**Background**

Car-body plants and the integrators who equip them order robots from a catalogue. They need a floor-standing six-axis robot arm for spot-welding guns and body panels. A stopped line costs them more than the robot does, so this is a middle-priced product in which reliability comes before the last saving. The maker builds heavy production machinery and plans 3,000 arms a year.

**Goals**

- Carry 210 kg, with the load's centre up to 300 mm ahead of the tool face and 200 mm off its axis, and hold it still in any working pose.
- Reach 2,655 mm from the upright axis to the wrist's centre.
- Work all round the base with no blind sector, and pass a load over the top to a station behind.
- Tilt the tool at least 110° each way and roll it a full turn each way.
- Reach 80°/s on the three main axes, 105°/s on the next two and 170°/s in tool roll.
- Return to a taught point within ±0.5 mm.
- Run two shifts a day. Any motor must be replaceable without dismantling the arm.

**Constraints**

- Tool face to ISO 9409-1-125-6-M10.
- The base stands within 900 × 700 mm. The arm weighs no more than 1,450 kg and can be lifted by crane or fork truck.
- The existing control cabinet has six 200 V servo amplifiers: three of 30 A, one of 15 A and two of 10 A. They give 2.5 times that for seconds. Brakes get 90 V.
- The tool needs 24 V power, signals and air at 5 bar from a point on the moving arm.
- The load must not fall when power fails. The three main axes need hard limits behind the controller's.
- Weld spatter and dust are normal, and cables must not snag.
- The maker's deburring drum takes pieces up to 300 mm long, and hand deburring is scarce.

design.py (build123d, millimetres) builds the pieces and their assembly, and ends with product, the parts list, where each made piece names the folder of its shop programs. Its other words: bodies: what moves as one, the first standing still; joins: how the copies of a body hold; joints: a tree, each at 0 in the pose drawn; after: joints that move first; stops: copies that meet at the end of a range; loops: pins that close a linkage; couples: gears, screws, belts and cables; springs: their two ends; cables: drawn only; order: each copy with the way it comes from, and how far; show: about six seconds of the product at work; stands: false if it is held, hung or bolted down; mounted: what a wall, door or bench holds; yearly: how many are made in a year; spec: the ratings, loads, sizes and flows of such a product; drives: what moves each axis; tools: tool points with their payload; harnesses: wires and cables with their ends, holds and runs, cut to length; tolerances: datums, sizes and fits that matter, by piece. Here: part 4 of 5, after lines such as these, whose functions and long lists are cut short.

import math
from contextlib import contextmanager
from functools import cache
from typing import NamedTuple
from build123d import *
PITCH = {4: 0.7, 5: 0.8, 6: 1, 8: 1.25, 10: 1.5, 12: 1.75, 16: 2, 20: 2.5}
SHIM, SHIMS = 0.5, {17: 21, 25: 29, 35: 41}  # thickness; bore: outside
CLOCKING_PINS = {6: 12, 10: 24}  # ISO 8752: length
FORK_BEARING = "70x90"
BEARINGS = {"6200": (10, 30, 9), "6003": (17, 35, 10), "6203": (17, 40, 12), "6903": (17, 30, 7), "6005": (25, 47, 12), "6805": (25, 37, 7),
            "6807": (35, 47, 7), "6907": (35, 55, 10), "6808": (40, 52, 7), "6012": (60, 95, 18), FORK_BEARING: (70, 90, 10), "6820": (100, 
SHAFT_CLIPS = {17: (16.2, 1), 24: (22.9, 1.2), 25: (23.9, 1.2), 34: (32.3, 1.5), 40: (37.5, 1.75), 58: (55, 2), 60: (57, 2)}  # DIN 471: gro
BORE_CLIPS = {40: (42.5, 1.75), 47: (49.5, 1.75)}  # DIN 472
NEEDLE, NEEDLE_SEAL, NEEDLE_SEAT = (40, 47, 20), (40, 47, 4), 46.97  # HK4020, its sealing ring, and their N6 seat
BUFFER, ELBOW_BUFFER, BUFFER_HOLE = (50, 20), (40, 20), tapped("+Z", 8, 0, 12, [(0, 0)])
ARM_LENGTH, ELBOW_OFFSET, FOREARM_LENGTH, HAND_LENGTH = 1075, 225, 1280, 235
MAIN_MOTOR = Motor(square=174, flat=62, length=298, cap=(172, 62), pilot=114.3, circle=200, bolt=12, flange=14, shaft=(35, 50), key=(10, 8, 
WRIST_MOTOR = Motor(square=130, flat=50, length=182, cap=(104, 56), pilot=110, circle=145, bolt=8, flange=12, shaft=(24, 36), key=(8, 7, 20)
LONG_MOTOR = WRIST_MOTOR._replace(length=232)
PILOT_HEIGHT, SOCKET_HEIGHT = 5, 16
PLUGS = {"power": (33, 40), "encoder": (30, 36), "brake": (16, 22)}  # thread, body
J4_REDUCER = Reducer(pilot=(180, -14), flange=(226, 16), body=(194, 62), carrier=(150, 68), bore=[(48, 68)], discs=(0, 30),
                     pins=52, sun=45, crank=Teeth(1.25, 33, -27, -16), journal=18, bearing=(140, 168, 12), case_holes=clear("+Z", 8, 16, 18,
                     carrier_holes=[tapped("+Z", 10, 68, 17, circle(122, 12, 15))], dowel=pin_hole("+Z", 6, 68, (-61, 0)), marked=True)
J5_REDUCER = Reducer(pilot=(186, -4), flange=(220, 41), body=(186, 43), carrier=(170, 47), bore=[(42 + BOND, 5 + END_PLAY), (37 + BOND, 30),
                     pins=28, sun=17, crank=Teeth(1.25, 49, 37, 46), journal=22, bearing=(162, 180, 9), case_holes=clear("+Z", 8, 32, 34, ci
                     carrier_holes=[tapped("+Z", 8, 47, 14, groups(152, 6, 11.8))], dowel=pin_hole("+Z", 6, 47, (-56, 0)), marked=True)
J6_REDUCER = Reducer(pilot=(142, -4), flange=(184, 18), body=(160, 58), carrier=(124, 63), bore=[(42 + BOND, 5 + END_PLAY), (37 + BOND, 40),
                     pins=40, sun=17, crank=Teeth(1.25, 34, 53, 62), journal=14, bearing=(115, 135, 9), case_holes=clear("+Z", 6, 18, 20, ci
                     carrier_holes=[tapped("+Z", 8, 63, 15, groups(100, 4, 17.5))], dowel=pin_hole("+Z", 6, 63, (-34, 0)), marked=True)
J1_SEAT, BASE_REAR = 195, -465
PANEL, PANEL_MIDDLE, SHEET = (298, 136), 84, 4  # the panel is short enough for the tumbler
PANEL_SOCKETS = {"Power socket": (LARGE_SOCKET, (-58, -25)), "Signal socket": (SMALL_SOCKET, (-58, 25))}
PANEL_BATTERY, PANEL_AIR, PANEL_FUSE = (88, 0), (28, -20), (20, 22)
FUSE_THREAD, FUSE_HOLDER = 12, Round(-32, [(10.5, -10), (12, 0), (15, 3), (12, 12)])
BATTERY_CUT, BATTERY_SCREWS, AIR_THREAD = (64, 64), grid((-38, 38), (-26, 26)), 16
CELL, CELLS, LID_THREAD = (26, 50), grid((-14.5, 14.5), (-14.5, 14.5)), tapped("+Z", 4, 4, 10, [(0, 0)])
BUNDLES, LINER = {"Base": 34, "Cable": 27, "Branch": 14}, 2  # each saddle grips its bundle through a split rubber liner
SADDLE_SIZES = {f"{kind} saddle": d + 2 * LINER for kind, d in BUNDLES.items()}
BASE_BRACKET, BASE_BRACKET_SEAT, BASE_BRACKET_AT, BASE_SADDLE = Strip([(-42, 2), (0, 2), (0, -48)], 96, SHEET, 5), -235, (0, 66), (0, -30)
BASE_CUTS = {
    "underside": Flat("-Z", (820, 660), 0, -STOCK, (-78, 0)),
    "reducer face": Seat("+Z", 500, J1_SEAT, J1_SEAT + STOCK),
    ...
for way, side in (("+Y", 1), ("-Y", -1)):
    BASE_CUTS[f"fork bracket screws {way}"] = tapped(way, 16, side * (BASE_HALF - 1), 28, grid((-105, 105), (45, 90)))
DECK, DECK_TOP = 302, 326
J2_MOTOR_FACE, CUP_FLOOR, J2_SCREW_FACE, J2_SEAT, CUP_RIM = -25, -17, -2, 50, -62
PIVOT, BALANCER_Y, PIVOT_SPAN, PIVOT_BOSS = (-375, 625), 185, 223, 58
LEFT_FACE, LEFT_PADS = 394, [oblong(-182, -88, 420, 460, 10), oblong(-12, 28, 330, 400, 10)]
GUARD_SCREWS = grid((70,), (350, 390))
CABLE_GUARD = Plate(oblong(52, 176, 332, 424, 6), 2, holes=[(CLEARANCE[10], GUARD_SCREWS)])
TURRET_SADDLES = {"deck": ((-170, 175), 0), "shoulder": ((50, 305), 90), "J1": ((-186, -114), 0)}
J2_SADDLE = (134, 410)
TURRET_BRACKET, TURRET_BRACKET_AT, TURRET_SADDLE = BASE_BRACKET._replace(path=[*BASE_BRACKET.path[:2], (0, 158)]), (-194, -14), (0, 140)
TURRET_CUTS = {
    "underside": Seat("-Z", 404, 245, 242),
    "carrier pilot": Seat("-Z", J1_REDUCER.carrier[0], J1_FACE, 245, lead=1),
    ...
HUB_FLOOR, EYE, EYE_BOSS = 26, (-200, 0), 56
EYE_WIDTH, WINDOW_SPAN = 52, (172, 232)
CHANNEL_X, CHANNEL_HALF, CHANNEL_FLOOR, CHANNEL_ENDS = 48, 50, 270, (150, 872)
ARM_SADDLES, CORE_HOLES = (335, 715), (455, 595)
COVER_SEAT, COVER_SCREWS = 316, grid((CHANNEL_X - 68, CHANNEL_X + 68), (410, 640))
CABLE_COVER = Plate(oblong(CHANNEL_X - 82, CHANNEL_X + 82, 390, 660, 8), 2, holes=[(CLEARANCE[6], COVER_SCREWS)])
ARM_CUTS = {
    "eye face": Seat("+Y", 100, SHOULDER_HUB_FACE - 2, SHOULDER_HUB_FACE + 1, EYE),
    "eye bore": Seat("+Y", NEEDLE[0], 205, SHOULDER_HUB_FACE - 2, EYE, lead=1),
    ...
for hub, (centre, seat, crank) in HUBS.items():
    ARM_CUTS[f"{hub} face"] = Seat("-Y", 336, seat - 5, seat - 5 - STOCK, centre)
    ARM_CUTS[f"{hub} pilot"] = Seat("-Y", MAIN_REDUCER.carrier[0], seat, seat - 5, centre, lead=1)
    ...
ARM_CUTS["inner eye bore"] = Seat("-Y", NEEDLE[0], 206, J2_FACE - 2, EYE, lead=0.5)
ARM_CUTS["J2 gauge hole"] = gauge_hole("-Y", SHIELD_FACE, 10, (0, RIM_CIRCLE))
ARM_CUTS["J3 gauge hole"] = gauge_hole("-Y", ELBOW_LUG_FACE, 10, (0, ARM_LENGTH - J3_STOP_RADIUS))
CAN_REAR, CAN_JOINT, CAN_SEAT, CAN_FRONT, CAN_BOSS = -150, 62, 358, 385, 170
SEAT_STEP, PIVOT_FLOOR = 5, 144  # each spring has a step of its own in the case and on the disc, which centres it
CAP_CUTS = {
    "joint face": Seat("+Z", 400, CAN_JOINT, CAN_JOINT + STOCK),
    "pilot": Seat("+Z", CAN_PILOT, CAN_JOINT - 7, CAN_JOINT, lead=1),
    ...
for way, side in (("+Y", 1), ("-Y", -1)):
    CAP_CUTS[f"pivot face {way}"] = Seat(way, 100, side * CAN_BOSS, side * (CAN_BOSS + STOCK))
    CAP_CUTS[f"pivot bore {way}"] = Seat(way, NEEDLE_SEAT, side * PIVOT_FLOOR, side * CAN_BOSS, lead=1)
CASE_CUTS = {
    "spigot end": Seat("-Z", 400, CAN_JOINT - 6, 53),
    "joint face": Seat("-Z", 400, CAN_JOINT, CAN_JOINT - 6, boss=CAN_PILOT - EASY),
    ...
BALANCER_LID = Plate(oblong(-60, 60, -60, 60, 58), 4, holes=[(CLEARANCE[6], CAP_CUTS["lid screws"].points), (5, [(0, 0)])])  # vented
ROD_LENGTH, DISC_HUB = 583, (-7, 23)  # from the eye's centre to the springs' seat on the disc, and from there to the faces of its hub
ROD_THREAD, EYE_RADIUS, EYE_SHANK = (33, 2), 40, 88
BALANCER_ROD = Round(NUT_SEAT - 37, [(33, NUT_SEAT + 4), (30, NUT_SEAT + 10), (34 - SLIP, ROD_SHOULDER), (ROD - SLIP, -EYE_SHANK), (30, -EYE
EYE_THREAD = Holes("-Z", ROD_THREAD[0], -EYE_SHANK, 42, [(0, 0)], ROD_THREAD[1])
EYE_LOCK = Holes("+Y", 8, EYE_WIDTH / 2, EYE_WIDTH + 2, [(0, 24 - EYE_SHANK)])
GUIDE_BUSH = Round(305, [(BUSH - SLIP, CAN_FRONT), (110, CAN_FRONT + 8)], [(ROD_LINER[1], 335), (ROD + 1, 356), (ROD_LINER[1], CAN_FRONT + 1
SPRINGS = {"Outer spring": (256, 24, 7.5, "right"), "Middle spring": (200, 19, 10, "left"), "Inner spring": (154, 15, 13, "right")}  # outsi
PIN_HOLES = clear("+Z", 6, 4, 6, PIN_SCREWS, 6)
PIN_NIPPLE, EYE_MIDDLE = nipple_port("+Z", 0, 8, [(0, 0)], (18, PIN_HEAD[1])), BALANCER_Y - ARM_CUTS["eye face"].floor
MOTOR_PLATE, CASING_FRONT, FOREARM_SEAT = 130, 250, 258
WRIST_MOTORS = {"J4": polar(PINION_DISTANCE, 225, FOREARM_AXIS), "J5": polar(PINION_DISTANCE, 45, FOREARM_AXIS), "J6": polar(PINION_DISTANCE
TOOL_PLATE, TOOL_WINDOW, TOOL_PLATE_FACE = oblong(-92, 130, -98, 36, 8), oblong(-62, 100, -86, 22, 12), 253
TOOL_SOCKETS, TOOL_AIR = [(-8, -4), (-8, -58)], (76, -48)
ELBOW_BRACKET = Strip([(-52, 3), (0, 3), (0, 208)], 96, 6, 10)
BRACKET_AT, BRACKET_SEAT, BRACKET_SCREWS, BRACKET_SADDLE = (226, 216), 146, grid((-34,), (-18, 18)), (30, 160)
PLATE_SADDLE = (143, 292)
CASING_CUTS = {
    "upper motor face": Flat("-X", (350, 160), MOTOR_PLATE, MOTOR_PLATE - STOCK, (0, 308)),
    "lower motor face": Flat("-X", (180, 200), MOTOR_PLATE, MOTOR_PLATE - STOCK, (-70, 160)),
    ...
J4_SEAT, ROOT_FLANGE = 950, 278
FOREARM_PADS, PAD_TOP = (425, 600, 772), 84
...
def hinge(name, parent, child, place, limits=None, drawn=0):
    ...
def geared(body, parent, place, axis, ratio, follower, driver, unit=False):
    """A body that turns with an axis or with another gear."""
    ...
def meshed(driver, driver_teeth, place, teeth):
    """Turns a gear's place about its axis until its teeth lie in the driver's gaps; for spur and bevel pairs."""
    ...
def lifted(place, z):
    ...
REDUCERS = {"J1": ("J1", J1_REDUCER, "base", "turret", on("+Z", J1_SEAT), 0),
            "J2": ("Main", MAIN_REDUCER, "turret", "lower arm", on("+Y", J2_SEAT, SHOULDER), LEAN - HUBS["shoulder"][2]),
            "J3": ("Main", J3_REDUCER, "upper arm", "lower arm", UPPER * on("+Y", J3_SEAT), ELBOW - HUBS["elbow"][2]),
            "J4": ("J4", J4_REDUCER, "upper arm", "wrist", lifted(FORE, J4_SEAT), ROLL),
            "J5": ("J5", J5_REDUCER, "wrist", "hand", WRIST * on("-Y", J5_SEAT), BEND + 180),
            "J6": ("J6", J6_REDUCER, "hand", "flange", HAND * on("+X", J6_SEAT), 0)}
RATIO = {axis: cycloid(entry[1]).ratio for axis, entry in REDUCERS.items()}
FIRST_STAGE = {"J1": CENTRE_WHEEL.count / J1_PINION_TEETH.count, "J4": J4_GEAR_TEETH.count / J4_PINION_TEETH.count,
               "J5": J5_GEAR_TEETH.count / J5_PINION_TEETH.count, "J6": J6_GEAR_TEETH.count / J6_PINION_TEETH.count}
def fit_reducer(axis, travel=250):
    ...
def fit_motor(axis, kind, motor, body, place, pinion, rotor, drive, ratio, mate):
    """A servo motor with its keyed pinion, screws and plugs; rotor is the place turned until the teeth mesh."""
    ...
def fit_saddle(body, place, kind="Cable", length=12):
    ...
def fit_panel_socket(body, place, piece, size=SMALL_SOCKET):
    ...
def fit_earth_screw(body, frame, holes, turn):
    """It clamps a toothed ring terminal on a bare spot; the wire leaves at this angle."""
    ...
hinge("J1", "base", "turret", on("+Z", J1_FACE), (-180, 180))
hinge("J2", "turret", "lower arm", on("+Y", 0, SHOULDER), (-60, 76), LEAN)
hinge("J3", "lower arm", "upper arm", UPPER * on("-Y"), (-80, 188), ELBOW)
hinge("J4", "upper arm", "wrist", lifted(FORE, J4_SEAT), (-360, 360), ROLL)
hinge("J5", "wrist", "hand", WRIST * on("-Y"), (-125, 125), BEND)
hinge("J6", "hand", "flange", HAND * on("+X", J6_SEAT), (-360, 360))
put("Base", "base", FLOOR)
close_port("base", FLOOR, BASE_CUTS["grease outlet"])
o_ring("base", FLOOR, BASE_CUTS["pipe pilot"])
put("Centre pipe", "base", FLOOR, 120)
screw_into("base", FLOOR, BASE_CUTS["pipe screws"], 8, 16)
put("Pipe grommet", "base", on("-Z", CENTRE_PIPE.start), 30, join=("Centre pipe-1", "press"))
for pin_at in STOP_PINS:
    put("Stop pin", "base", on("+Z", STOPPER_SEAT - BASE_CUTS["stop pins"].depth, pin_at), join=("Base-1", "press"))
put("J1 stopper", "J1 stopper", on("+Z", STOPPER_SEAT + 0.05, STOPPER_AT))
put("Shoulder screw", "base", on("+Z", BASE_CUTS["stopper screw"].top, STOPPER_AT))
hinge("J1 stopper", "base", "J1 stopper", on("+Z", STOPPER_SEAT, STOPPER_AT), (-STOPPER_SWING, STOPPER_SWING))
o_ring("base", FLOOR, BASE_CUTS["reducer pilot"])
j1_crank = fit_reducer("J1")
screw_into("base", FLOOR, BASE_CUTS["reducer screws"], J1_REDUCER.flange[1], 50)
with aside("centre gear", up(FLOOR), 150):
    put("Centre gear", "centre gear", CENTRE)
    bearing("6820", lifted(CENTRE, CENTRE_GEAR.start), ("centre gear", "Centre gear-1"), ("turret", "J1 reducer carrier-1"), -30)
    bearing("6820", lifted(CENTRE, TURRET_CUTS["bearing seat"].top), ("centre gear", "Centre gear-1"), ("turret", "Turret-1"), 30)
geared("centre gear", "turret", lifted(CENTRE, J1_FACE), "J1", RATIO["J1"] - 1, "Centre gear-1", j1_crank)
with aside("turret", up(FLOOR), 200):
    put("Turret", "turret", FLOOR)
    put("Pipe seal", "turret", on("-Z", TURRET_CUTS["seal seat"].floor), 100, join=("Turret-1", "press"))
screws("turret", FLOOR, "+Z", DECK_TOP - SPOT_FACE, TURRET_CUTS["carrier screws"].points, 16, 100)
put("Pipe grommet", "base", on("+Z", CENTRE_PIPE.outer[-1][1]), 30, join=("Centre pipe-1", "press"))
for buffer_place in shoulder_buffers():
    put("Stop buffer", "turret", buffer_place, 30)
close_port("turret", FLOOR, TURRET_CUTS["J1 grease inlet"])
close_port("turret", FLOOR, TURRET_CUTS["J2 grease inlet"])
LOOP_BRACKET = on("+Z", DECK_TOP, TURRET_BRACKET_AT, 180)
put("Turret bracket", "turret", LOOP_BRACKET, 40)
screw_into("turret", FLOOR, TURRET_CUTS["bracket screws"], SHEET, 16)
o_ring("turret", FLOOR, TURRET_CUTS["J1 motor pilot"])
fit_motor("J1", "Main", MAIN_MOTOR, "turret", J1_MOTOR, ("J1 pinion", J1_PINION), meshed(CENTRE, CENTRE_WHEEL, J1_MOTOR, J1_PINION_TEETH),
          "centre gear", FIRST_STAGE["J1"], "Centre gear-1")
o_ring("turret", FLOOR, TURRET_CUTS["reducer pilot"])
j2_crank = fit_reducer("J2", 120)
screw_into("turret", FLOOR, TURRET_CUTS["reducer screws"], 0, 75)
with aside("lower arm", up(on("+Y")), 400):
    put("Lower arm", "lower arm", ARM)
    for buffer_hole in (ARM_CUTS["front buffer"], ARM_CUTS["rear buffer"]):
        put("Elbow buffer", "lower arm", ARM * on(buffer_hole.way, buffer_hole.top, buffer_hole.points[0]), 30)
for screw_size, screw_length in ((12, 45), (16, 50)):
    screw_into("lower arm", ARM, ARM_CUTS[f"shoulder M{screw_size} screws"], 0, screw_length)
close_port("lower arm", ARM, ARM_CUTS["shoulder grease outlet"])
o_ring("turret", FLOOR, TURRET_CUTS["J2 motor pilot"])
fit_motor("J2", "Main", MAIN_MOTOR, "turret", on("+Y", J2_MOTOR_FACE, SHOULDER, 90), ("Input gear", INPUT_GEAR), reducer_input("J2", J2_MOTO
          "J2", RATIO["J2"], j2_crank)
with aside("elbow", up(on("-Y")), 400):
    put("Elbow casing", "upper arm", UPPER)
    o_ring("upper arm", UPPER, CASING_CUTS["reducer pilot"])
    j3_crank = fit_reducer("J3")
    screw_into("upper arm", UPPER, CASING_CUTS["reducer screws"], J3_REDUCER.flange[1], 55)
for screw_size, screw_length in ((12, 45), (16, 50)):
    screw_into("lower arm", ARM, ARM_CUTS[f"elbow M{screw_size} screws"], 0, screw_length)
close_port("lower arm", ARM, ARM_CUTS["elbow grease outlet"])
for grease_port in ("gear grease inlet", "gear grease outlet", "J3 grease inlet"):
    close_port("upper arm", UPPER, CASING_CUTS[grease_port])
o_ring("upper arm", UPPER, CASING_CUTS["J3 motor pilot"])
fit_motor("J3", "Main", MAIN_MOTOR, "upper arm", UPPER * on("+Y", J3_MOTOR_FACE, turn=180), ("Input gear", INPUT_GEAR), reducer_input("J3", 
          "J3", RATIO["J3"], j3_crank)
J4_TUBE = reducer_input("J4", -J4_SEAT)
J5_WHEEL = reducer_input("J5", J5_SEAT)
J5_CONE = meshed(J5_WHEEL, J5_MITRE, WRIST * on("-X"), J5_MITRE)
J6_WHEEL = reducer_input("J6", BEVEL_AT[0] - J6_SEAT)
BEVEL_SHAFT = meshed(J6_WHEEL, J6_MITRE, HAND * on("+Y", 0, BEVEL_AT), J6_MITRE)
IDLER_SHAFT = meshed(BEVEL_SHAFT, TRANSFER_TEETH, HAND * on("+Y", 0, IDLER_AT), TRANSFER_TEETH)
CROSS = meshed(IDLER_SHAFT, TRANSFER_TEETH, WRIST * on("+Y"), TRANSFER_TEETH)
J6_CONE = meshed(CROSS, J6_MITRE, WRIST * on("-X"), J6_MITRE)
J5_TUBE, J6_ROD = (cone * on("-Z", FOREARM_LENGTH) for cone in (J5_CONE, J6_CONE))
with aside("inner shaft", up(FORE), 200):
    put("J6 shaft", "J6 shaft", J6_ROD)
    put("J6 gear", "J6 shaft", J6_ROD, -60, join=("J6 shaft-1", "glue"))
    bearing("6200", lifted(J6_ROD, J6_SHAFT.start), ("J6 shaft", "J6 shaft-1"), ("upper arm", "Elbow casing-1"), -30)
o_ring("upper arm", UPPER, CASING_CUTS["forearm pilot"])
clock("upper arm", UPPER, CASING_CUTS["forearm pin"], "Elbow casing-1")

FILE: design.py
with aside("forearm", up(FORE), 1000):
    put("Forearm", "upper arm", FORE)
    put("J4 shaft", "J4 shaft", J4_TUBE, 800)
    for seal_seat in (FOREARM_CUTS["root seal"], FOREARM_CUTS["nose seal"]):
        put("Forearm seal", "upper arm", FORE * on(seal_seat.way, seal_seat.floor), 100, join=("Forearm-1", "press"))
    bearing("6012", lifted(FORE, J4_GEAR.outer[-1][1]), ("J4 shaft", "J4 shaft-1"), ("upper arm", "Forearm-1"), -80)
    bearing("6012", lifted(FORE, FOREARM_CUTS["nose bearing"].floor), ("J4 shaft", "J4 shaft-1"), ("upper arm", "Forearm-1"), 80)
    put("Shaft circlip 60", "J4 shaft", lifted(J4_TUBE, J4_SHAFT.outer[6][1]), 60, join=("J4 shaft-1", "snap"))
    put("J4 gear", "J4 shaft", J4_TUBE, -60, join=("J4 shaft-1", "glue"))
    put("Shaft circlip 58", "J4 shaft", J4_TUBE * on("-Z", J4_GEAR.start), 20, join=("J4 shaft-1", "snap"))
    with aside("middle shaft", -up(FORE), 900):
        put("J5 shaft", "J5 shaft", J5_TUBE)
        put("Steady bush", "J5 shaft", J5_TUBE, 260, join=("J5 shaft-1", "glue"))  # with retaining compound
        bearing("6807", lifted(FORE, J5_GEAR.outer[-1][1]), ("J5 shaft", "J5 shaft-1"), ("J4 shaft", "J4 shaft-1"), -60)
    put("Snap ring", "J4 shaft", J4_TUBE * on("-Z", J5_GEAR.outer[-1][1]), 50, join=("J4 shaft-1", "snap"))
    put("J5 gear", "J5 shaft", J5_TUBE, -60, join=("J5 shaft-1", "glue"))
    put("Shaft circlip 34", "J5 shaft", J5_TUBE * on("-Z", J5_GEAR.start), 20, join=("J5 shaft-1", "snap"))
screws("upper arm", FORE, "+Z", ROOT_FLANGE, FOREARM_CUTS["root screws"].points, 12, 40, sideways=True)
close_port("upper arm", FORE, FOREARM_CUTS["drain"])
close_port("upper arm", FORE, FOREARM_CUTS["grease outlet"])
o_ring("upper arm", FORE, FOREARM_CUTS["reducer pilot"])
j4_crank = fit_reducer("J4")
screw_into("upper arm", FORE, FOREARM_CUTS["reducer screws"], J4_REDUCER.flange[1], 30)
put("Wrist adapter", "wrist", WRIST * on("+X"), 150)
screw_into("wrist", WRIST * on("+X"), ADAPTER_HOLES["carrier screws"], 0, 30)
clock("wrist", WRIST * on("+X"), ADAPTER_HOLES["wrist pin"], "Wrist adapter-1")
close_port("wrist", WRIST * on("+X") * J4_INLET_TURN, J4_INLET)
put("J6 coupling", "J6 shaft", J6_ROD, join=("J6 shaft-1", "glue"))
put("J5 coupling", "J5 shaft", J5_TUBE, 150, join=("J5 shaft-1", "glue"))
geared("J4 shaft", "upper arm", lifted(FORE, J4_SEAT), "J4", RATIO["J4"], "J4 shaft-1", j4_crank)


def fit_bevel_wheel(axis, shaft, place):
    body, carrier = f"{axis} input", (REDUCERS[axis][3], f"{axis} reducer carrier-1")
    with aside(body, -up(place), 90):
        wheel = put(f"{axis} bevel wheel", body, place)
        first = shimmed(body, place, shaft)
        bearing("6905", first, (body, wheel), carrier, 80, "glue")  # both slide in with retaining compound
        put(f"{axis} input spacer", body, first, 80)
        bearing("6805", lifted(first, SPACERS[f"{axis} input spacer"].outer[0][1]), (body, wheel), carrier, 60, "glue")
        put("Shaft circlip 25", body, lifted(place, shaft.outer[1][1]), 40, join=(wheel, "snap"))


def fit_cross_shaft(body, place, housing):
    with aside(body, up(place), 160):
        shaft = put("Cross bevel shaft", body, place)
        bearing("6005", shimmed(body, place, CROSS_SHAFT), (body, shaft), housing, 130)
        put("Cross inner spacer", body, place, 120)
        put("Cross outer spacer", housing[0], place, 120)
        bearing("6005", lifted(place, SPACERS["Cross inner spacer"].outer[0][1]), (body, shaft), housing, 60)
    put("Bore circlip 47", housing[0], lifted(place, TRANSFER_GEAR.start), join=(housing[1], "snap"))
    return shaft


# Wrist, J5 and J6
with aside("wrist", up(FORE), 300):
    put("Wrist body", "wrist", WRIST)
    o_ring("wrist", WRIST, WRIST_CUTS["adapter pilot"])
    with aside("bevel cartridge", up(J5_CONE), 260):
        put("J5 bevel pinion", "J5 shaft", J5_CONE)
        with aside("inner pinion", -up(J5_CONE), 160):
            put("J6 bevel pinion", "J6 shaft", J6_CONE)
            bearing("6003", shimmed("J6 shaft", J6_CONE, J6_BEVEL_PINION), ("J6 shaft", "J6 bevel pinion-1"), ("J5 shaft", "J5 bevel pinion-1"), 150)
            put("Pinion inner spacer", "J6 shaft", J6_CONE, 150)
            put("Pinion outer spacer", "J5 shaft", J6_CONE, 150)
            bearing("6903", lifted(J6_CONE, SPACERS["Pinion inner spacer"].outer[0][1]), ("J6 shaft", "J6 bevel pinion-1"), ("J5 shaft", "J5 bevel pinion-1"), 120)
            put("Shaft circlip 17", "J6 shaft", lifted(J6_CONE, J6_BEVEL_PINION.outer[1][1]), 110, join=("J6 bevel pinion-1", "snap"))
        for dog_hole in DOG_HOLES:
            put("Dog screw", "J5 shaft", J5_CONE * on(dog_hole.way, sense(dog_hole.way) * DOG_GROOVE / 2, dog_hole.points[0]), 30)
        bearing("6907", shimmed("J5 shaft", J5_CONE, J5_BEVEL_PINION, 1), ("J5 shaft", "J5 bevel pinion-1"), ("wrist", "Bevel cartridge-1"), 170)
        put("Cartridge spacer", "J5 shaft", J5_CONE, 170)
        put("Bevel cartridge", "wrist", WRIST * on("-X"), 170)
        bearing("6907", lifted(J5_CONE, CARTRIDGE.inner[1][1]), ("J5 shaft", "J5 bevel pinion-1"), ("wrist", "Bevel cartridge-1"), 80)
        put("Lock nut", "J5 shaft", lifted(J5_CONE, CARTRIDGE.inner[1][1] + BEARINGS["6907"][2]), 80)
    screw_into("wrist", WRIST * on("-X"), CARTRIDGE_HOLES, 0, 16)
    cross_shaft = fit_cross_shaft("cross shaft", CROSS, ("wrist", "Wrist body-1"))
    for pad_way in ("+Z", "-Z"):
        pad_place = WRIST * on(pad_way, sense(pad_way) * STOP_PAD_SEAT, STOP_PAD_AT)
        put("J5 stop pad", "wrist", pad_place)
        screw_into("wrist", pad_place, STOP_PAD_HOLES, 0, 8)
    o_ring("wrist", WRIST, WRIST_CUTS["reducer pilot"])
    with aside("J5 reducer", up(J5_WHEEL), 100):
        j5_crank = fit_reducer("J5")
        fit_bevel_wheel("J5", J5_BEVEL_WHEEL, J5_WHEEL)
    screws("wrist", WRIST, "-Y", J5_SEAT - J5_REDUCER.case_holes.top, J5_REDUCER.case_holes.points, 8, 45)
    with aside("swing housing", up(CROSS), 260):
        put("Swing housing", "hand", HAND)
        put("Wrist seal", "hand", HAND * on("+Y", SWING_CUTS["support bore"].floor), 70, join=("Swing housing-1", "press"))
        bevel_shaft = fit_cross_shaft("bevel shaft", BEVEL_SHAFT, ("hand", "Swing housing-1"))
        put("Idler pin", "hand", IDLER_SHAFT, join=("Swing housing-1", "press"))
        o_ring("hand", HAND, SWING_CUTS["reducer pilot"])
        with aside("J6 reducer", up(J6_WHEEL), 100):
            j6_crank = fit_reducer("J6")
            fit_bevel_wheel("J6", J6_BEVEL_WHEEL, J6_WHEEL)
        screw_into("hand", HAND, SWING_CUTS["reducer screws"], J6_REDUCER.flange[1], 30)
    bearing(FORK_BEARING, WRIST * on("+Y", WRIST_CUTS["spigot"].floor), ("wrist", "Wrist body-1"), ("hand", "Swing housing-1"), 60)
    put("Spigot ring", "wrist", WRIST * on("+Y", WRIST_CUTS["ring groove"].floor), join=("Wrist body-1", "snap"))
    for gear_body, gear_place, gear_shaft in (("cross shaft", CROSS, cross_shaft), ("bevel shaft", BEVEL_SHAFT, bevel_shaft)):
        put("Transfer gear", gear_body, gear_place, join=(gear_shaft, "glue"))
        put("Shaft circlip 24", gear_body, lifted(gear_place, TRANSFER_TEETH.end), 20, join=(gear_shaft, "snap"))
    with aside("idler", up(CROSS), 50):
        put("Idler gear", "idler", IDLER_SHAFT)
        bearing("6203", lifted(IDLER_SHAFT, IDLER.inner[0][1]), ("hand", "Idler pin-1"), ("idler", "Idler gear-1"), 30, "press")
        put("Bore circlip 40", "idler", lifted(IDLER_SHAFT, IDLER.inner[1][1]), 20, join=("Idler gear-1", "snap"))
    put("Shaft circlip 17", "hand", lifted(IDLER_SHAFT, IDLER.inner[1][1]), 20, join=("Idler pin-1", "snap"))
    step(fit("Gear cover", "hand", HAND), up(CROSS), 40)
    screw_into("hand", HAND, SWING_CUTS["cover screws"], 6, 16)
    step(fit("Side plate", "hand", HAND), -up(CROSS), 40)
    for pin_at in PLATE_PINS:
        JOINS.append([put("Side plate pin", "hand", HAND * on("-Y", PLATE_INSIDE + 18, pin_at), join=("Swing housing-1", "press")), "Side plate-1", "press"])
    screw_into("hand", HAND, PLATE_CUTS["carrier screws"], 0, 20, kind="Painted screw")
    screw_into("hand", HAND, PLATE_CUTS["bridge screws"], 0, 30, kind="Painted screw")
    for port_holes in (COVER_CUTS["grease inlet"], COVER_CUTS["grease outlets"], PLATE_CUTS["grease outlet"]):
        close_port("hand", HAND, port_holes)
screws("wrist", WRIST, "+X", WRIST_FLANGE, WRIST_SCREWS, 8, 30, sideways=True)
put("Tool flange", "flange", HAND * on("+X"))
screw_into("flange", HAND * on("+X"), FLANGE_HOLES["carrier screws"], 0, 20)
put("Flange plug", "flange", HAND * on("+X", FLANGE_HOLES["grease outlet"].top, FLANGE_HOLES["grease outlet"].points[0]))
# The shafts pass through J4 and J5, so the wrist is a differential: J5 motor = -70/29 x (81.7 J5 + J4), J6 motor = -60/39 x (-81 J6 - J5 + J4).
geared("J5 input", "hand", lifted(J5_WHEEL, -J5_SEAT), "J5", RATIO["J5"] - 1, "J5 bevel wheel-1", j5_crank)
geared("J5 shaft", "wrist", WRIST * on("+X", WRIST_FLANGE), "J5", RATIO["J5"], "J5 bevel pinion-1", "J5 bevel wheel-1")
geared("J6 input", "flange", HAND * on("+X", J6_SEAT), "J6", RATIO["J6"] - 1, "J6 bevel wheel-1", j6_crank)
geared("bevel shaft", "hand", BEVEL_SHAFT, "J6", -RATIO["J6"], bevel_shaft, "J6 bevel wheel-1")
geared("idler", "hand", lifted(IDLER_SHAFT, IDLER.start), "bevel shaft", -1, "Idler gear-1", "Transfer gear-2")
geared("cross shaft", "wrist", CROSS, "idler", -1, "Transfer gear-1", "Idler gear-1")
geared("J6 shaft", "wrist", WRIST * on("+X", WRIST_FLANGE), "cross shaft", 1, "J6 bevel pinion-1", cross_shaft)

# Wrist motors
for axis_name, motor_kind, motor_size, motor_turn, gear_blank, pinion_teeth, shaft_place, wheel_teeth in (
        ("J5", "Wrist", WRIST_MOTOR, -90, J5_PINION, J5_PINION_TEETH, J5_TUBE, J5_GEAR_TEETH),
        ("J4", "Long", LONG_MOTOR, 180, J4_PINION, J4_PINION_TEETH, J4_TUBE, J4_GEAR_TEETH),
        ("J6", "Wrist", WRIST_MOTOR, 180, J6_PINION, J6_PINION_TEETH, J6_ROD, J6_GEAR_TEETH)):
    motor_place = UPPER * on("+X", MOTOR_PLATE, WRIST_MOTORS[axis_name], motor_turn)
    o_ring("upper arm", UPPER, CASING_CUTS[f"{axis_name} motor pilot"])
    fit_motor(axis_name, motor_kind, motor_size, "upper arm", motor_place, (f"{axis_name} pinion", gear_blank), meshed(shaft_place, wheel_teeth, motor_place, pinion_teeth),
              f"{axis_name} shaft", -FIRST_STAGE[axis_name], f"{axis_name} gear-1")

SPARE = {"kind": "Spare screw", "locked": False}
screws("flange", HAND, "+X", HAND_LENGTH + 14, FLANGE_HOLES["tool screws"].points[2:5], 10, 25, **SPARE)
screws("upper arm", FORE, "+Y", PAD_TOP + 15, FOREARM_CUTS["pad holes"].points[2::3], 8, 25, **SPARE)
screw_into("upper arm", UPPER, CASING_CUTS["top holes"], 6, 16, **SPARE)

# The harness comes ready-made, with its motor plugs on. It is laid once this bracket is there: its base end, whose contact modules
# aren't yet in their frames, goes down the centre pipe and out through the rear window. Saddles, earth screws, cover and panels follow.
BRACKET = UPPER * on("+Y", BRACKET_SEAT, BRACKET_AT)
put("Cable bracket", "upper arm", BRACKET)
screw_into("upper arm", UPPER, CASING_CUTS["bracket screws"], ELBOW_BRACKET.thickness, 16)
BEFORE_HARNESS = BODIES["upper arm"][-1]
REAR, ROOT_BRACKET = on("-X", BASE_REAR, (0, PANEL_MIDDLE)), on("-X", BASE_BRACKET_SEAT, BASE_BRACKET_AT, 90)
with aside("base clamp", up(REAR), 320):
    put("Base bracket", "base", ROOT_BRACKET)
    SADDLES = {"base": fit_saddle("base", ROOT_BRACKET * on("+X", SHEET / 2, BASE_SADDLE), "Base", 8)}
STEPS[-1][-1] = {"put": ["@base clamp"], "path": [[-120, 0, 0], [0, 0, 20], [-200, 0, 0]]}
screw_into("base", FLOOR, BASE_CUTS["bracket screws"], SHEET, 16)
SADDLES["loop"] = fit_saddle("turret", LOOP_BRACKET * on("-X", -SHEET / 2, TURRET_SADDLE), "Base", 8)
brought_in([25, 0, 0], [0, 200, 0], [-450, 0, 0])
for saddle_name, (saddle_at, saddle_turn) in TURRET_SADDLES.items():
    SADDLES[saddle_name] = fit_saddle("turret", on("+Z", DECK_TOP, saddle_at, saddle_turn), "Branch" if saddle_name == "J1" else "Cable")
    if saddle_name == "deck":
        brought_in([0, 0, 90], [-450, 0, 0])
SADDLES["J2"] = fit_saddle("turret", on("-Y", CUP_RIM + 3, J2_SADDLE, 90), "Branch")
for saddle_name, saddle_z in zip(("arm foot", "arm head"), ARM_SADDLES):
    SADDLES[saddle_name] = fit_saddle("lower arm", ARM * on("+Y", CHANNEL_FLOOR, (CHANNEL_X, saddle_z)))
SADDLES["elbow"] = fit_saddle("upper arm", BRACKET * on("-X", -ELBOW_BRACKET.thickness / 2, BRACKET_SADDLE, 90), length=8)
SADDLES["motor plate"] = fit_saddle("upper arm", UPPER * on("+Y", BRACKET_SEAT, PLATE_SADDLE, 90))
SADDLES["wrist motors"] = fit_saddle("upper arm", UPPER * ring_pad())
fit_earth_screw("base", FLOOR, BASE_CUTS["earth screw"], 90)
fit_earth_screw("turret", FLOOR, TURRET_CUTS["earth screw"], -55)
fit_earth_screw("upper arm", UPPER, CASING_CUTS["earth screw"], 150)
fit_earth_screw("lower arm", ARM, ARM_CUTS["earth screw"], 100)
put("Cable cover", "lower arm", ARM * on("-Y", COVER_SEAT + CABLE_COVER.thickness), -40)
screw_into("lower arm", ARM, ARM_CUTS["cover screws"], CABLE_COVER.thickness, 12)
put("Cable guard", "turret", on("-Y", LEFT_FACE + CABLE_GUARD.thickness), -40)
screws("turret", FLOOR, "+Y", LEFT_FACE + CABLE_GUARD.thickness, GUARD_SCREWS, 10, 16)
FRONT = UPPER * on("+X", TOOL_PLATE_FACE)
with aside("tool panel", up(FRONT), 60):
    put("Tool panel", "upper arm", FRONT)
    for socket_name, socket_at in zip(("Tool socket", "Covered socket"), TOOL_SOCKETS):
        fit_panel_socket("upper arm", FRONT * on("+Z", SHEET, socket_at, 90), socket_name)
    put("Air fitting", "upper arm", FRONT * Pos(*TOOL_AIR, SHEET))
from_the_right()
screw_into("upper arm", UPPER, CASING_CUTS["tool plate screws"], SHEET, 12, kind="Painted screw")
BATTERY = REAR * Pos(*PANEL_BATTERY, SHEET)
with aside("connector panel", up(REAR), 80):
    put("Connector panel", "base", REAR)
    for socket_name, (socket_size, socket_at) in PANEL_SOCKETS.items():
        fit_panel_socket("base", REAR * on("+Z", SHEET, socket_at, 90), socket_name, socket_size)
    put("Fuse holder", "base", REAR * Pos(*PANEL_FUSE, SHEET))
    put("Air fitting", "base", REAR * Pos(*PANEL_AIR, SHEET))
    put("Battery box", "base", BATTERY, 80)
    screws("base", BATTERY, "+Z", 4, BATTERY_SCREWS, 4, 8, locked=False)
screw_into("base", FLOOR, BASE_CUTS["panel screws"], SHEET, 12)
step(fit("Backup cell", "base", *(BATTERY * Pos(*at, 4 - CELL[1]) for at in CELLS)), up(REAR), 70)
put("Battery lid", "base", lifted(BATTERY, 4))
screw_into("base", BATTERY, LID_THREAD, 4, 12, locked=False)

# Balancer: it is closed under a press, and jack screws hold its rod out until the pins are in; neither is drawn
with aside("balancer", -up(CAN), 900):
    put("Balancer case", "balancer", CAN)
    with aside("rod guide", up(CAN), 120):
        put("Guide bush", "balancer", CAN)
        put("Rod liner", "balancer", CAN * on("-Z", GUIDE_BUSH.inner[0][1]), join=("Guide bush-1", "press"))
        put("Rod liner", "balancer", lifted(CAN, GUIDE_BUSH.inner[1][1]), join=("Guide bush-1", "press"))
        put("Rod wiper", "balancer", lifted(CAN, GUIDE_BUSH.inner[2][1]), join=("Guide bush-1", "press"))
    screw_into("balancer", CAN, CASE_CUTS["bush screws"], 8, 20)
    put("Balancer rod", "balancer rod", ROD_END, 500)
    put("Rod eye", "balancer rod", ROD_END)
    put("Spring pin", "balancer rod", ROD_END * on("+Y", EYE_WIDTH / 2 - 1, EYE_LOCK.points[0]), join=("Rod eye-1", "press"))
    for spring_number, spring_name in enumerate(SPRINGS):
        put(spring_name, "balancer", lifted(DISC, spring_number * SEAT_STEP), -400)
    put("Spring disc", "balancer rod", DISC, -90)
    put("Rod nut", "balancer rod", DISC * on("-Z", DISC_HUB[0]))
    put("Balancer cap", "balancer", CAN, -120)
    screw_into("balancer", CAN, CAP_CUTS["joint screws"], 20, 45, kind="Painted screw")
    for side_way in ("+Y", "-Y"):
        for needle_body, housing_copy, mouth_place in (("balancer", "Balancer cap-1", CAN * on(side_way, sense(side_way) * CAN_BOSS)),
                                                       ("balancer rod", "Rod eye-1", ROD_END * on(side_way, sense(side_way) * EYE_WIDTH / 2))):
            put("Needle bearing", needle_body, lifted(mouth_place, -NEEDLE[2] - NEEDLE_SEAL[2]), join=(housing_copy, "press"))
            put("Needle seal", needle_body, lifted(mouth_place, -NEEDLE_SEAL[2]), join=(housing_copy, "press"))
PIN_PLACES = [("Pivot pin", "turret", on(side_way, BALANCER_Y + sense(side_way) * PIVOT_SPAN, PIVOT)) for side_way in ("+Y", "-Y")]
for pin_name, pin_body, pin_place in [*PIN_PLACES, ("Eye pin", "lower arm", ARM * on("+Y", ARM_CUTS["eye face"].floor, EYE))]:
    put(pin_name, pin_body, pin_place, 140)
    screw_into(pin_body, pin_place, PIN_HOLES, 0, 16)
    close_port(pin_body, pin_place, PIN_NIPPLE)
put("Balancer lid", "balancer", CAN * on("-Z", CAN_REAR))  # over the holes of the jack screws, which are now out
screw_into("balancer", CAN, CAP_CUTS["lid screws"], BALANCER_LID.thickness, 12)
hinge("balancer pivot", "turret", "balancer", CAN * on("+Y"))
JOINTS.append({"name": "balancer stroke", "type": "slide", "on": "balancer", "moves": "balancer rod", "at": xyz(lifted(CAN, CAN_SEAT).position), "axis": xyz(up(CAN))})


# ---------------------------------------------------------------- wiring
# The controller stands in its own cabinet, with the breaker, fuses and stop circuit, and feeds the two sockets on the base:
#   motor power   200 V three-phase from one servo amplifier an axis, which allows 2.5 times the lasting current for seconds:
#                 J1 to J3 30 A rms in 10 mm2 and J4 15 A in 4 mm2, on the 40 A contacts 1 to 16; J5 and J6 10 A in 2.5 mm2, on the 16 A contacts 17 to 24
#   brakes        90 V DC, 0.4 A each, from the brake relay that the stop circuit drops; 0.5 mm2; power socket 25 to 36
#   encoders      5 V, 0.3 A each in 0.5 mm2, and one twisted serial pair, in a screened cable an axis; signal socket 1 to 36
#   earth         a core to each motor, and one each to a screw on base, turret, elbow casing and lower arm; power socket 40 (the earth terminal on its frame) to 43
#   backup        6 V from four cells on the base, through a 0.5 A fuse and two splices to the fifth and sixth contact of each encoder in the signal socket
#   tool          24 V, 1 A, three inputs and three outputs (signal socket 37 to 44); 24 V, 4 A and earth (power socket 37 to 39); air at 5 bar

def point_of(frame, *point):
    return xyz((frame * Pos(*point)).position)


def wire_end(copy, by, place, **more):
    return {"on": copy, "by": by, "at": xyz(place.position), "out": xyz(up(place)), "row": xyz(Plane(place).y_dir), **more}


def breakout(body, frame, point, along):
    return {"body": body, "at": point_of(frame, *point), "along": xyz(((frame * Pos(*along)).position - frame.position).normalized())}

def behind(piece, number, depth):
    return PLACES[piece][number - 1] * on("-Z", -depth)


ENDS = {"power": wire_end("Power socket-1", "heavy-duty 46", behind("Power socket", 1, SOCKET_HEIGHT), amps=40, mm2=10, fitted_in_place=True, keyed="coding pins"),
        "signal": wire_end("Signal socket-1", "heavy-duty 50", behind("Signal socket", 1, SOCKET_HEIGHT), amps=4, mm2=0.5, fitted_in_place=True, keyed="coding pins"),
        "battery": wire_end("Battery box-1", "lead", behind("Battery box", 1, CELL[1])),
        "fuse": wire_end("Fuse holder-1", "solder", behind("Fuse holder", 1, -FUSE_HOLDER.start), pitch=5),
        "plus splice": {"by": "splice", "at": [-330, 50, 30], "along": [1, 0, 0]}, "minus splice": {"by": "splice", "at": [-330, 36, 22], "along": [1, 0, 0]},
        **{f"{body} earth": wire_end(copy, "ring M6", place) for body, (copy, place) in EARTHS.items()},
        "air in": wire_end("Air fitting-2", "fitting", behind("Air fitting", 2, 6)),
        "air out": wire_end("Air fitting-1", "fitting", behind("Air fitting", 1, 6)),
        "tool signals": wire_end("Tool socket-1", "M23 12", behind("Tool socket", 1, SOCKET_HEIGHT)),
        "tool power": wire_end("Covered socket-1", "ferrule", behind("Covered socket", 1, SOCKET_HEIGHT))}
WIRES = [["CELL+", "battery.1", "fuse.1", "0.25 mm2 red", 0.01], ["BAT+", "fuse.2", "plus splice.1", "0.25 mm2 red", 0.01], ["BAT-", "battery.2", "minus splice.1", "0.25 mm2 black", 0.01]]
WIRES += [["PE", f"power.{40 + k}", f"{body} earth.1", f"{10 if body == 'base' else 2.5} mm2 green-yellow flex"] for k, body in enumerate(EARTHS)]
WIRES += [[net, f"power.{37 + k}", f"tool power.{1 + k}", f"0.75 mm2 {colour} flex", amps]
          for k, (net, colour, amps) in enumerate((("TOOL+", "brown", 4), ("TOOL-", "blue", 4), ("PE", "green-yellow", 0)))]
MOTOR_LEADS = {"J1": (10, 30), "J2": (10, 30), "J3": (10, 30), "J4": (4, 15), "J5": (2.5, 10), "J6": (2.5, 10)}  # mm2, amps; fine-stranded, for torsion
CORE_COLOURS = ("white", "brown", "green", "yellow", "grey", "pink", "blue", "red")
CABLES = [{"kind": "PU hose 8x5, black", "d": 8, "from": "air in", "to": "air out"},
          {"kind": "8x0.25 screened robot cable", "d": 6.8, "from": "signal", "to": "tool signals",
           "cores": [[net, str(37 + k), str(1 + k), CORE_COLOURS[k], 1 if k < 2 else 0.2] for k, net in enumerate(("+24V", "0V", "RI1", "RI2", "RI3", "RO1", "RO2", "RO3"))]}]
for n, axis_name in enumerate(REDUCERS):
    section, amps = MOTOR_LEADS[axis_name]
    for use_name, plug_kind in (("power", "M40 4" if section > 4 else "M23 4"), ("encoder", "M23 10"), ("brake", "M17 3")):
        socket_copy, plug_copy, tail = PLUG_ENDS[f"{axis_name} {use_name}"]
        ENDS[f"{axis_name} {use_name}"] = wire_end(socket_copy, plug_kind, tail, drawn=plug_copy, keyed="by its branch's length and a marker")
    WIRES += [["PE" if phase == "PE" else f"{axis_name} {phase}", f"power.{4 * n + k + 1}", f"{axis_name} power.{k + 1}", f"{section} mm2 {colour} PTFE flex 600 V", amps * (k < 3)]
              for k, (phase, colour) in enumerate((("U", "brown"), ("V", "black"), ("W", "grey"), ("PE", "green-yellow")))]
    WIRES += [[f"{axis_name} BK{pole}", f"power.{25 + 2 * n + k}", f"{axis_name} brake.{k + 1}", f"0.5 mm2 {colour} flex", 0.4] for k, (pole, colour) in enumerate((("+", "red"), ("-", "black")))]
    WIRES += [["BAT+", "plus splice.1", f"signal.{6 * n + 5}", "0.25 mm2 red", 0.01], ["BAT-", "minus splice.1", f"signal.{6 * n + 6}", "0.25 mm2 black", 0.01]]
    CABLES.append({"kind": "6x0.14 screened twisted-pair robot cable", "d": 6.1, "from": "signal", "to": f"{axis_name} encoder",
                   "cores": [[net, str(6 * n + k + 1), str(k + 1), CORE_COLOURS[k] + " 0.5 mm2" * (k < 2), 0.3 if k < 2 else 0.01]
                             for k, net in enumerate(("+5V", "GND", f"{axis_name} REQ", f"{axis_name} XREQ", "BAT+", "BAT-"))]})

HOLDS = {name: {"by": copy, "at": xyz(place.position), "along": xyz(up(place))} for name, (copy, place) in SADDLES.items()}
HOLDS.update({"base fan": breakout("base", FLOOR, (-270, 0, 45), (1, 0, 0)), "turret fan": breakout("turret", FLOOR, (-173, -14, 425), (0, 0, -1)),
              "J1 fan": breakout("turret", FLOOR, (-195, -175, 390), (0.2, -0.3, 1)),
              "J2 fan": breakout("turret", FLOOR, (215, -110, 440), (1, -0.8, 0.3)), "left fan": breakout("upper arm", UPPER, (-180, 50, 125), (-0.3, -1, -0.4)),
              "right fan": breakout("upper arm", UPPER, (-135, -50, 45), (0.4, -1, -0.3)), "tool fan": breakout("upper arm", UPPER, (90, 15, -95), (1, 0, 0.5))})


def at_elbow(*points):
    return [point_of(UPPER, *point) for point in points]


RUNS = [
    ["power", 165, "base fan"], ["signal", 145, "base fan"], ["battery", 190, "base fan"], ["fuse", 175, "base fan"], ["air in", 215, "base fan"], ["base fan", 65, "base"],
    ["plus splice", 90, "base fan"], ["minus splice", 80, "base fan"],
    ["base earth", 95, "base fan"], ["deck", 100, "turret earth"], ["arm foot", 90, "lower arm earth"], ["left fan", 100, "upper arm earth"],
    ["tool fan", 138, "tool signals"], ["tool fan", 160, "tool power"], ["tool fan", 190, "air out"],
    ["J1 fan", 360, [-205, -170, 560], [-215, -160, 665], "J1 encoder"], ["J2 fan", 315, [290, -290, 440], "J2 encoder"],
    ["left fan", 470, *at_elbow((-190, -20, 50), (-165, -120, -110), (-140, -200, -120)), "J3 encoder"],
    ["right fan", 150, "J4 encoder"], ["left fan", 290, *at_elbow((-205, -10, 100), (-220, -60, 135), (-185, -40, 180)), "J5 encoder"],
    ["right fan", 305, *at_elbow((-60, -150, 85), (-35, -165, 160)), "J6 encoder"],
]
RUNS += [{"via": via, "cover": "sleeve"} for via in (
    ["turret fan", 155, "J1", 95, "J1 fan"],
    ["turret fan", 367, [-110, -52, 360], [0, -60, 380], "J2", 102, "J2 fan"],
    ["J1 fan", 184, "J1 power"], ["J1 fan", 190, [-180, -200, 450], [-140, -240, 430], "J1 brake"], ["J2 fan", 175, "J2 power"], ["J2 fan", 135, "J2 brake"],
    ["left fan", 370, *at_elbow((-180, -15, 50), (-150, -80, -90)), "J3 power"], ["left fan", 125, "J3 brake"],
    ["left fan", 145, "right fan"], ["right fan", 180, "J4 power"], ["right fan", 245, *at_elbow((-50, -145, 82)), "J4 brake"],
    ["left fan", 165, *at_elbow((-160, -5, 130)), "J5 power"], ["left fan", 275, *at_elbow((-150, 10, 110), (-20, 20, 140)), "J5 brake"],
    ["right fan", 335, *at_elbow((-55, -165, 78), (5, -185, 140)), "J6 power"], ["right fan", 355, *at_elbow((-40, -146, 95), (35, -155, 170)), "J6 brake"],
    ["left fan", 470, *at_elbow((-180, 15, 50), (-130, 25, -80), (-20, 20, -125)), "tool fan"])]
RUNS += [{"via": via, "cover": "grey sleeve"} for via in (
    # The wires lie loose in one sleeve, on the J1 axis for 350 mm; that stretch and the two loops share the half turn each way
    ["base", 880, [-70, 0, 45], [-20, 0, 65], [0, 0, 115], [0, 0, 330], [0, -4, 490], [-25, -6, 540], [-85, -10, 560], [-150, -14, 535], "loop"],
    ["loop", 41, "turret fan", 229, [-170, 70, 356], "deck"],
    ["deck", 310, [-120, 285, 344], "shoulder"],
    ["shoulder", 900, [250, 305, 400], [370, 300, 560], [300, 295, 725], "arm foot"],
    ["arm foot", 381, "arm head"],
    ["arm head", 720, point_of(ARM, 40, 345, 880), point_of(ARM, 50, 372, 1020), *at_elbow((90, 372, 80), (180, 345, 110)), "elbow"],
    ["elbow", 265, *at_elbow((205, 255, 270), (185, 185, 290)), "motor plate"],
    ["motor plate", 345, *at_elbow((0, 160, 268), (-100, 148, 205)), "wrist motors", 66, "left fan"])]

# ---------------------------------------------------------------- parts list
YELLOW, GREY, JET, PLUG_GREEN, BLACK = "#f2cb12 paint", "#3c4044 paint", "#17181a paint", "#454a42 paint", "blackened steel"
IRON, GEAR_STEEL, SHAFT_STEEL, STEEL, SHEET_STEEL = "ductile iron", "case-hardening steel 16MnCr5", "alloy steel 42CrMo4", "steel C45", "mild steel S235"
MADE = [
    (IRON, GREY, ["Base"]),
    (IRON, YELLOW, ["Turret", "Lower arm", "Balancer cap", "Balancer case", "Elbow casing", "Forearm", "Wrist body", "Swing housing", "Side plate"]),
    ("aluminium A356", YELLOW, ["Gear cover"]),
    (GEAR_STEEL, "ground steel", ["Centre gear", "J1 pinion", "Input gear", "J4 pinion", "J5 pinion", "J6 pinion", "J4 gear", "J5 gear", "J6 gear", "J5 bevel pinion",
                                  "J6 bevel pinion", "J5 bevel wheel", "J6 bevel wheel", "Cross bevel shaft", "Transfer gear", "Idler gear"]),
    (SHAFT_STEEL, "steel", ["J4 shaft", "J5 shaft", "J6 shaft", "J5 coupling", "J6 coupling", "Idler pin", "Rod eye"]),
    (SHAFT_STEEL, BLACK, ["Pivot pin", "Eye pin", "Tool flange", *SPRINGS]),
    (SHAFT_STEEL, "chrome", ["Balancer rod"]),
    (STEEL, "steel", ["Centre pipe", "Bevel cartridge", "Spring disc", *SPACERS]),
    (STEEL, YELLOW, ["Wrist adapter"]),
    (IRON, BLACK, ["Guide bush"]),
    ("phosphor bronze", "bronze", ["Steady bush"]),
    (SHEET_STEEL, YELLOW, ["Tool panel", "Cable cover", "Cable guard", "Balancer lid", "Base bracket", "Turret bracket", *SADDLE_SIZES]),
    ("structural steel S355", YELLOW, ["Cable bracket"]),
    (SHEET_STEEL, GREY, ["Connector panel"]),
    ("structural steel S355", BLACK, ["J1 stopper"]),
    ("acetal (POM)", "black plastic", ["J5 stop pad"]),
]


def thread(male, d, pitch, place, length):
    """A thread that runs from a place, against its z."""
    return {"male": male, "d": d, "pitch": pitch, "from": xyz(place.position), "to": xyz(lifted(place, -length).position)}


def threads_of(*patterns):
    return [thread(False, holes.d, holes.pitch, on(holes.way, holes.top, at), holes.depth) for holes in patterns if holes.pitch for at in holes.points]


def bought(name, material, finish, grams=0, threads=(), **more):
    return {"bought": name, "material": material, "finish": finish, **({"grams": round(grams)} if grams else {}), **({"threads": list(threads)} if threads else {}), **more}


PIECES = {name: {"folder": name.lower().replace(" ", "_"), "material": material, "finish": finish} for material, finish, names in MADE for name in names}
PIECES["Balancer rod"]["threads"] = [thread(True, *ROD_THREAD, on("+Z", BALANCER_ROD.outer[-1][1]), 32)]
PIECES["Rod eye"]["threads"] = threads_of(EYE_THREAD)
for motor_kind, motor_size, rating, kg in (("Main", MAIN_MOTOR, "5.5 kW, 30 N m and 30 A at stall, 3200 rpm, with 50 N m brake", 25), ("Wrist", WRIST_MOTOR, "2.3 kW, 8 N m and 10 A at stall, 4000 rpm, with 12 N m brake", 13),
                                           ("Long", LONG_MOTOR, "2.7 kW, 12 N m and 15 A at stall, 4000 rpm, with 12 N m brake", 16)):
    unit_name, mouths = f"AC servo motor 200 V {rating} and absolute encoder", {use: thread(True, PLUGS[use][0], 1, place, 14) for use, place in sockets(motor_size).items()}
    PIECES[f"{motor_kind} motor stator"] = bought(unit_name, "steel", JET, 620 * kg, [mouths["power"], mouths["brake"]])
    PIECES[f"{motor_kind} motor rotor"] = bought(unit_name, "steel", "steel", 250 * kg, threads_of(draw_thread(motor_size)))
    PIECES[f"{motor_kind} motor brake"] = bought(unit_name, "steel", "zinc steel", 100 * kg)
    PIECES[f"{motor_kind} motor encoder"] = bought(unit_name, "aluminium", "grey plastic", 220)
    PIECES[f"{motor_kind} motor encoder cap"] = bought(unit_name, "PBT", "#b8142a plastic", 16 * kg, [mouths["encoder"]])
for axis_name, rating, tilting, kg in (("J1", 4900, 20, 91), ("J2", 4900, 11, 56), ("J3", 4900, 11, 56), ("J4", 1600, 4, 14), ("J5", 1400, 2, 12), ("J6", 800, 2, 10)):
    unit_kind, unit = REDUCERS[axis_name][:2]
    unit_name = f"cycloidal reducer {unit.flange[0]}, {RATIO[axis_name]:.0f} to 1, {rating} N m, with angular-contact main bearings for a tilting moment of {tilting} kN m"
    PIECES[f"{axis_name} reducer case"] = bought(unit_name, "steel", JET, 370 * kg, threads_of(unit.case_holes))
    PIECES[f"{unit_kind} reducer carrier"] = bought(unit_name, "steel", BLACK, 380 * kg, threads_of(*unit.carrier_holes))
    PIECES[f"{unit_kind} reducer bearing"] = bought(unit_name, "bearing steel", "ground steel", 15 * kg)
    PIECES[f"{unit_kind} reducer crankshaft"] = bought(unit_name, "steel", "ground steel", 11 * kg)
    PIECES[f"{unit_kind} reducer disc"] = bought(unit_name, "steel", "ground steel", 86 * kg)
for size_name, (inner_d, outer_d, ring_width) in BEARINGS.items():
    bearing_kind = "crossed roller bearing with one-piece rings" if size_name == FORK_BEARING else f"deep groove ball bearing {size_name}"
    for ring_name in ("inner", "outer"):
        PIECES[f"Bearing {size_name} {ring_name} ring"] = bought(f"{bearing_kind}, {inner_d} x {outer_d} x {ring_width}", "bearing steel", "ground steel")
PIECES.update({name: {"bought": f"ISO4762 M{d}x{length}", "finish": YELLOW if name.startswith("Painted") else BLACK} for name, (d, length) in SCREWS.items()})
PIECES.update({name: bought(f"O-ring {d:.0f} x {cord}, NBR 70", "rubber NBR", "black rubber") for name, (d, cord) in O_RINGS.items()})
PIECES.update({f"Shaft circlip {d}": bought(f"shaft circlip DIN 471 {d} x {t}", "spring steel", BLACK, flexible=True) for d, (_, t) in SHAFT_CLIPS.items()})
PIECES.update({f"Bore circlip {d}": bought(f"bore circlip DIN 472 {d} x {t}", "spring steel", BLACK, flexible=True) for d, (_, t) in BORE_CLIPS.items()})
PIECES.update({f"Shim {d}": bought(f"shim ring {d} x {outside} x {SHIM}, picked in steps of 0.02", "spring steel", "steel") for d, outside in SHIMS.items()})
PIECES.update({f"Clocking pin {d}": bought(f"slotted spring pin ISO 8752 {d} x {length}", "spring steel", BLACK) for d, length in CLOCKING_PINS.items()})
PIECES.update({f"{kind} liner": bought(f"split rubber insert for a cable clamp, bore {d}", "rubber NBR", "black rubber") for kind, d in BUNDLES.items()})
PIECES.update({name: bought(f"polyurethane buffer {d} x {height} with M8 stud", "rubber", "black rubber", threads=[thread(True, 8, PITCH[8], FLOOR, 10)])
               for name, (d, height) in (("Stop buffer", BUFFER), ("Elbow buffer", ELBOW_BUFFER))})
for use_name, rating in (("power", "4 pins, 250 V 46 A"), ("encoder", "10 pins, screened"), ("brake", "3 pins, 250 V 5 A")):
    PIECES[f"{use_name.capitalize()} plug"] = bought(f"angled circular plug, {rating}", "aluminium", PLUG_GREEN, threads=[thread(False, PLUGS[use_name][0], 1, FLOOR, 12)])
PIECES.update({
    "Straight plug": bought("straight circular plug, 10 pins, screened", "aluminium", PLUG_GREEN, threads=PIECES["Encoder plug"]["threads"]),
    "Main motor key": bought("parallel key DIN 6885 A 10 x 8 x 32", "steel", "steel"),
    "Wrist motor key": bought("parallel key DIN 6885 A 8 x 7 x 20", "steel", "steel"),
    "Snap ring": bought("snap ring for bores SB 47 x 1.5, a circlip without lugs", "spring steel", BLACK, flexible=True),
    "Spigot ring": bought("snap ring for shafts SW 70 x 1.5, a circlip without lugs", "spring steel", BLACK, flexible=True),
    "Needle bearing": bought("drawn cup needle bearing HK4020, 40 x 47 x 20", "bearing steel", "ground steel", 62),
    "Needle seal": bought("sealing ring for needle bearings G 40 x 47 x 4, nbr", "rubber NBR", "black rubber"),
    "Rod liner": bought("wrapped steel bush with PTFE lining, ISO 3547, 45 x 50 x 30", "steel", "zinc steel"),
    "Rod wiper": bought("wiper seal in a steel case, 45 x 55 x 7, nbr", "rubber NBR", "black rubber"),
    "Forearm seal": bought("rotary shaft seal 65 x 85 x 8, type A, nbr", "rubber NBR", "black rubber"),
    "Pipe seal": bought("rotary shaft seal 80 x 100 x 10, type A, nbr", "rubber NBR", "black rubber"),
    "Wrist seal": bought("rotary shaft seal 75 x 90 x 8, type A, nbr", "rubber NBR", "black rubber"),
    "Shoulder screw": bought("shoulder screw ISO 7379 16 x 25, M12, fitted with thread lock", "steel", BLACK, threads=[thread(True, 12, PITCH[12], FLOOR, 18)]),
    "Stop pin": bought("hardened dowel pin ISO 8734 25 x 60", "bearing steel", "ground steel"),
    "Turret pin": PIECES["Clocking pin 10"],
    "Dog screw": bought("set screw with dog point ISO 4028 M5x8, fitted with thread lock", "steel", BLACK, threads=[thread(True, 5, PITCH[5], on("+Z", 8), 6.7)]),
    "Side plate pin": bought("hardened dowel pin ISO 8734 12 x 36", "bearing steel", YELLOW),
    "Rod nut": bought("self-locking nut DIN 985 M33x2, class 10", "steel", BLACK, threads=[thread(False, *ROD_THREAD, on("-Z"), 33)]),
    "Spring pin": bought("slotted spring pin ISO 8752 8 x 50, heavy duty, 42.76 kN", "spring steel", BLACK),
    "Lock nut": bought("bearing nut KM7, M35x1.5, fitted with thread lock", "steel", "steel", threads=[thread(False, *LOCK_NUT[:2], on("-Z"), LOCK_NUT[3])]),
    "Grease nipple": bought("short cone-head lubricator M8x1", "steel", "zinc steel", threads=[thread(True, 8, 1, FLOOR, 5.5)]),
    "Grease plug": bought("screw plug DIN906 M12x1.5, steel", "steel", YELLOW, threads=[thread(True, 12, 1.5, FLOOR, 10)]),
    "Flange plug": bought("screw plug DIN906 M8x1, steel", "steel", BLACK, threads=[thread(True, 8, 1, FLOOR, 8)]),
    "Air fitting": bought("bulkhead push-in fitting for 8 mm tube, M16x1", "brass", "nickel", threads=[thread(True, AIR_THREAD, 1, FLOOR, 20)]),
    "Power socket": bought("heavy-duty modular panel socket, size 24B, 500 V; crimp contacts: 16 of 40 A, 8 of 16 A, 21 of 10 A; leading earth terminal for 10 mm2 on its frame", "aluminium", "#8d9094 paint", 330),
    "Signal socket": bought("heavy-duty panel socket, size 10B, 50 signal contacts, 50 V 4 A", "aluminium", "#8d9094 paint", 190),
    "Fuse holder": bought("panel fuse holder 5 x 20, M12x1, with a fuse of 0.5 A", "PBT", "black plastic", 6, [thread(True, FUSE_THREAD, 1, FLOOR, 10)]),
    "Pipe grommet": bought("push-in edge grommet for a 68 mm bore", "TPE", "black rubber"),
    "Covered socket": bought("heavy-duty panel socket with hinged cover, size 10B, 400 V", "aluminium", "#8d9094 paint", 260),
    "Tool socket": bought("circular socket on an adapter plate, 12 pins, 24 V", "aluminium", PLUG_GREEN, 120),
    "Battery box": bought("panel battery holder 4 x C, 6 V, with leads", "ABS", "black plastic", threads=threads_of(LID_THREAD)),
    "Battery lid": bought("lid with contacts for the panel battery holder", "ABS", "black plastic"),
    "Backup cell": bought("alkaline cell LR14, 1.5 V", "steel", "copper", 68),
})


def copies(name, shape):
    return [place * shape for place in PLACES[name]]


if __name__ == "__main__":
    assembly = Compound(children=[
        *copies("Base", make_base()),  # Base
        *copies("Turret", make_turret()),  # Turret
        *copies("Lower arm", make_lower_arm()),  # Lower arm
        *copies("Balancer cap", make_balancer_cap()),  # Balancer cap
        *copies("Balancer case", make_balancer_case()),  # Balancer case
        *copies("Elbow casing", make_elbow_casing()),  # Elbow casing
        *copies("Forearm", make_forearm()),  # Forearm
        *copies("Wrist body", make_wrist_body()),  # Wrist body
        *copies("Swing housing", make_swing_housing()),  # Swing housing
        *copies("Side plate", make_side_plate()),  # Side plate
        *copies("Gear cover", make_gear_cover()),  # Gear cover
        *copies("Centre gear", make_centre_gear()),  # Centre gear
        *copies("J1 pinion", make_j1_pinion()),  # J1 pinion
        *copies("Input gear", make_input_gear()),  # Input gear
        *copies("J4 pinion", make_j4_pinion()),  # J4 pinion
        *copies("J5 pinion", make_j5_pinion()),  # J5 pinion
        *copies("J6 pinion", make_j6_pinion()),  # J6 pinion
        *copies("J4 gear", make_j4_gear()),  # J4 gear
        *copies("J5 gear", make_j5_gear()),  # J5 gear
        *copies("J6 gear", make_j6_gear()),  # J6 gear
        *copies("J5 bevel pinion", make_j5_bevel_pinion()),  # J5 bevel pinion
        *copies("J6 bevel pinion", make_j6_bevel_pinion()),  # J6 bevel pinion
        *copies("J5 bevel wheel", make_j5_bevel_wheel()),  # J5 bevel wheel
        *copies("J6 bevel wheel", make_j6_bevel_wheel()),  # J6 bevel wheel
        *copies("Cross bevel shaft", make_cross_bevel_shaft()),  # Cross bevel shaft
        *copies("Transfer gear", make_transfer_gear()),  # Transfer gear
        *copies("Idler gear", make_idler_gear()),  # Idler gear
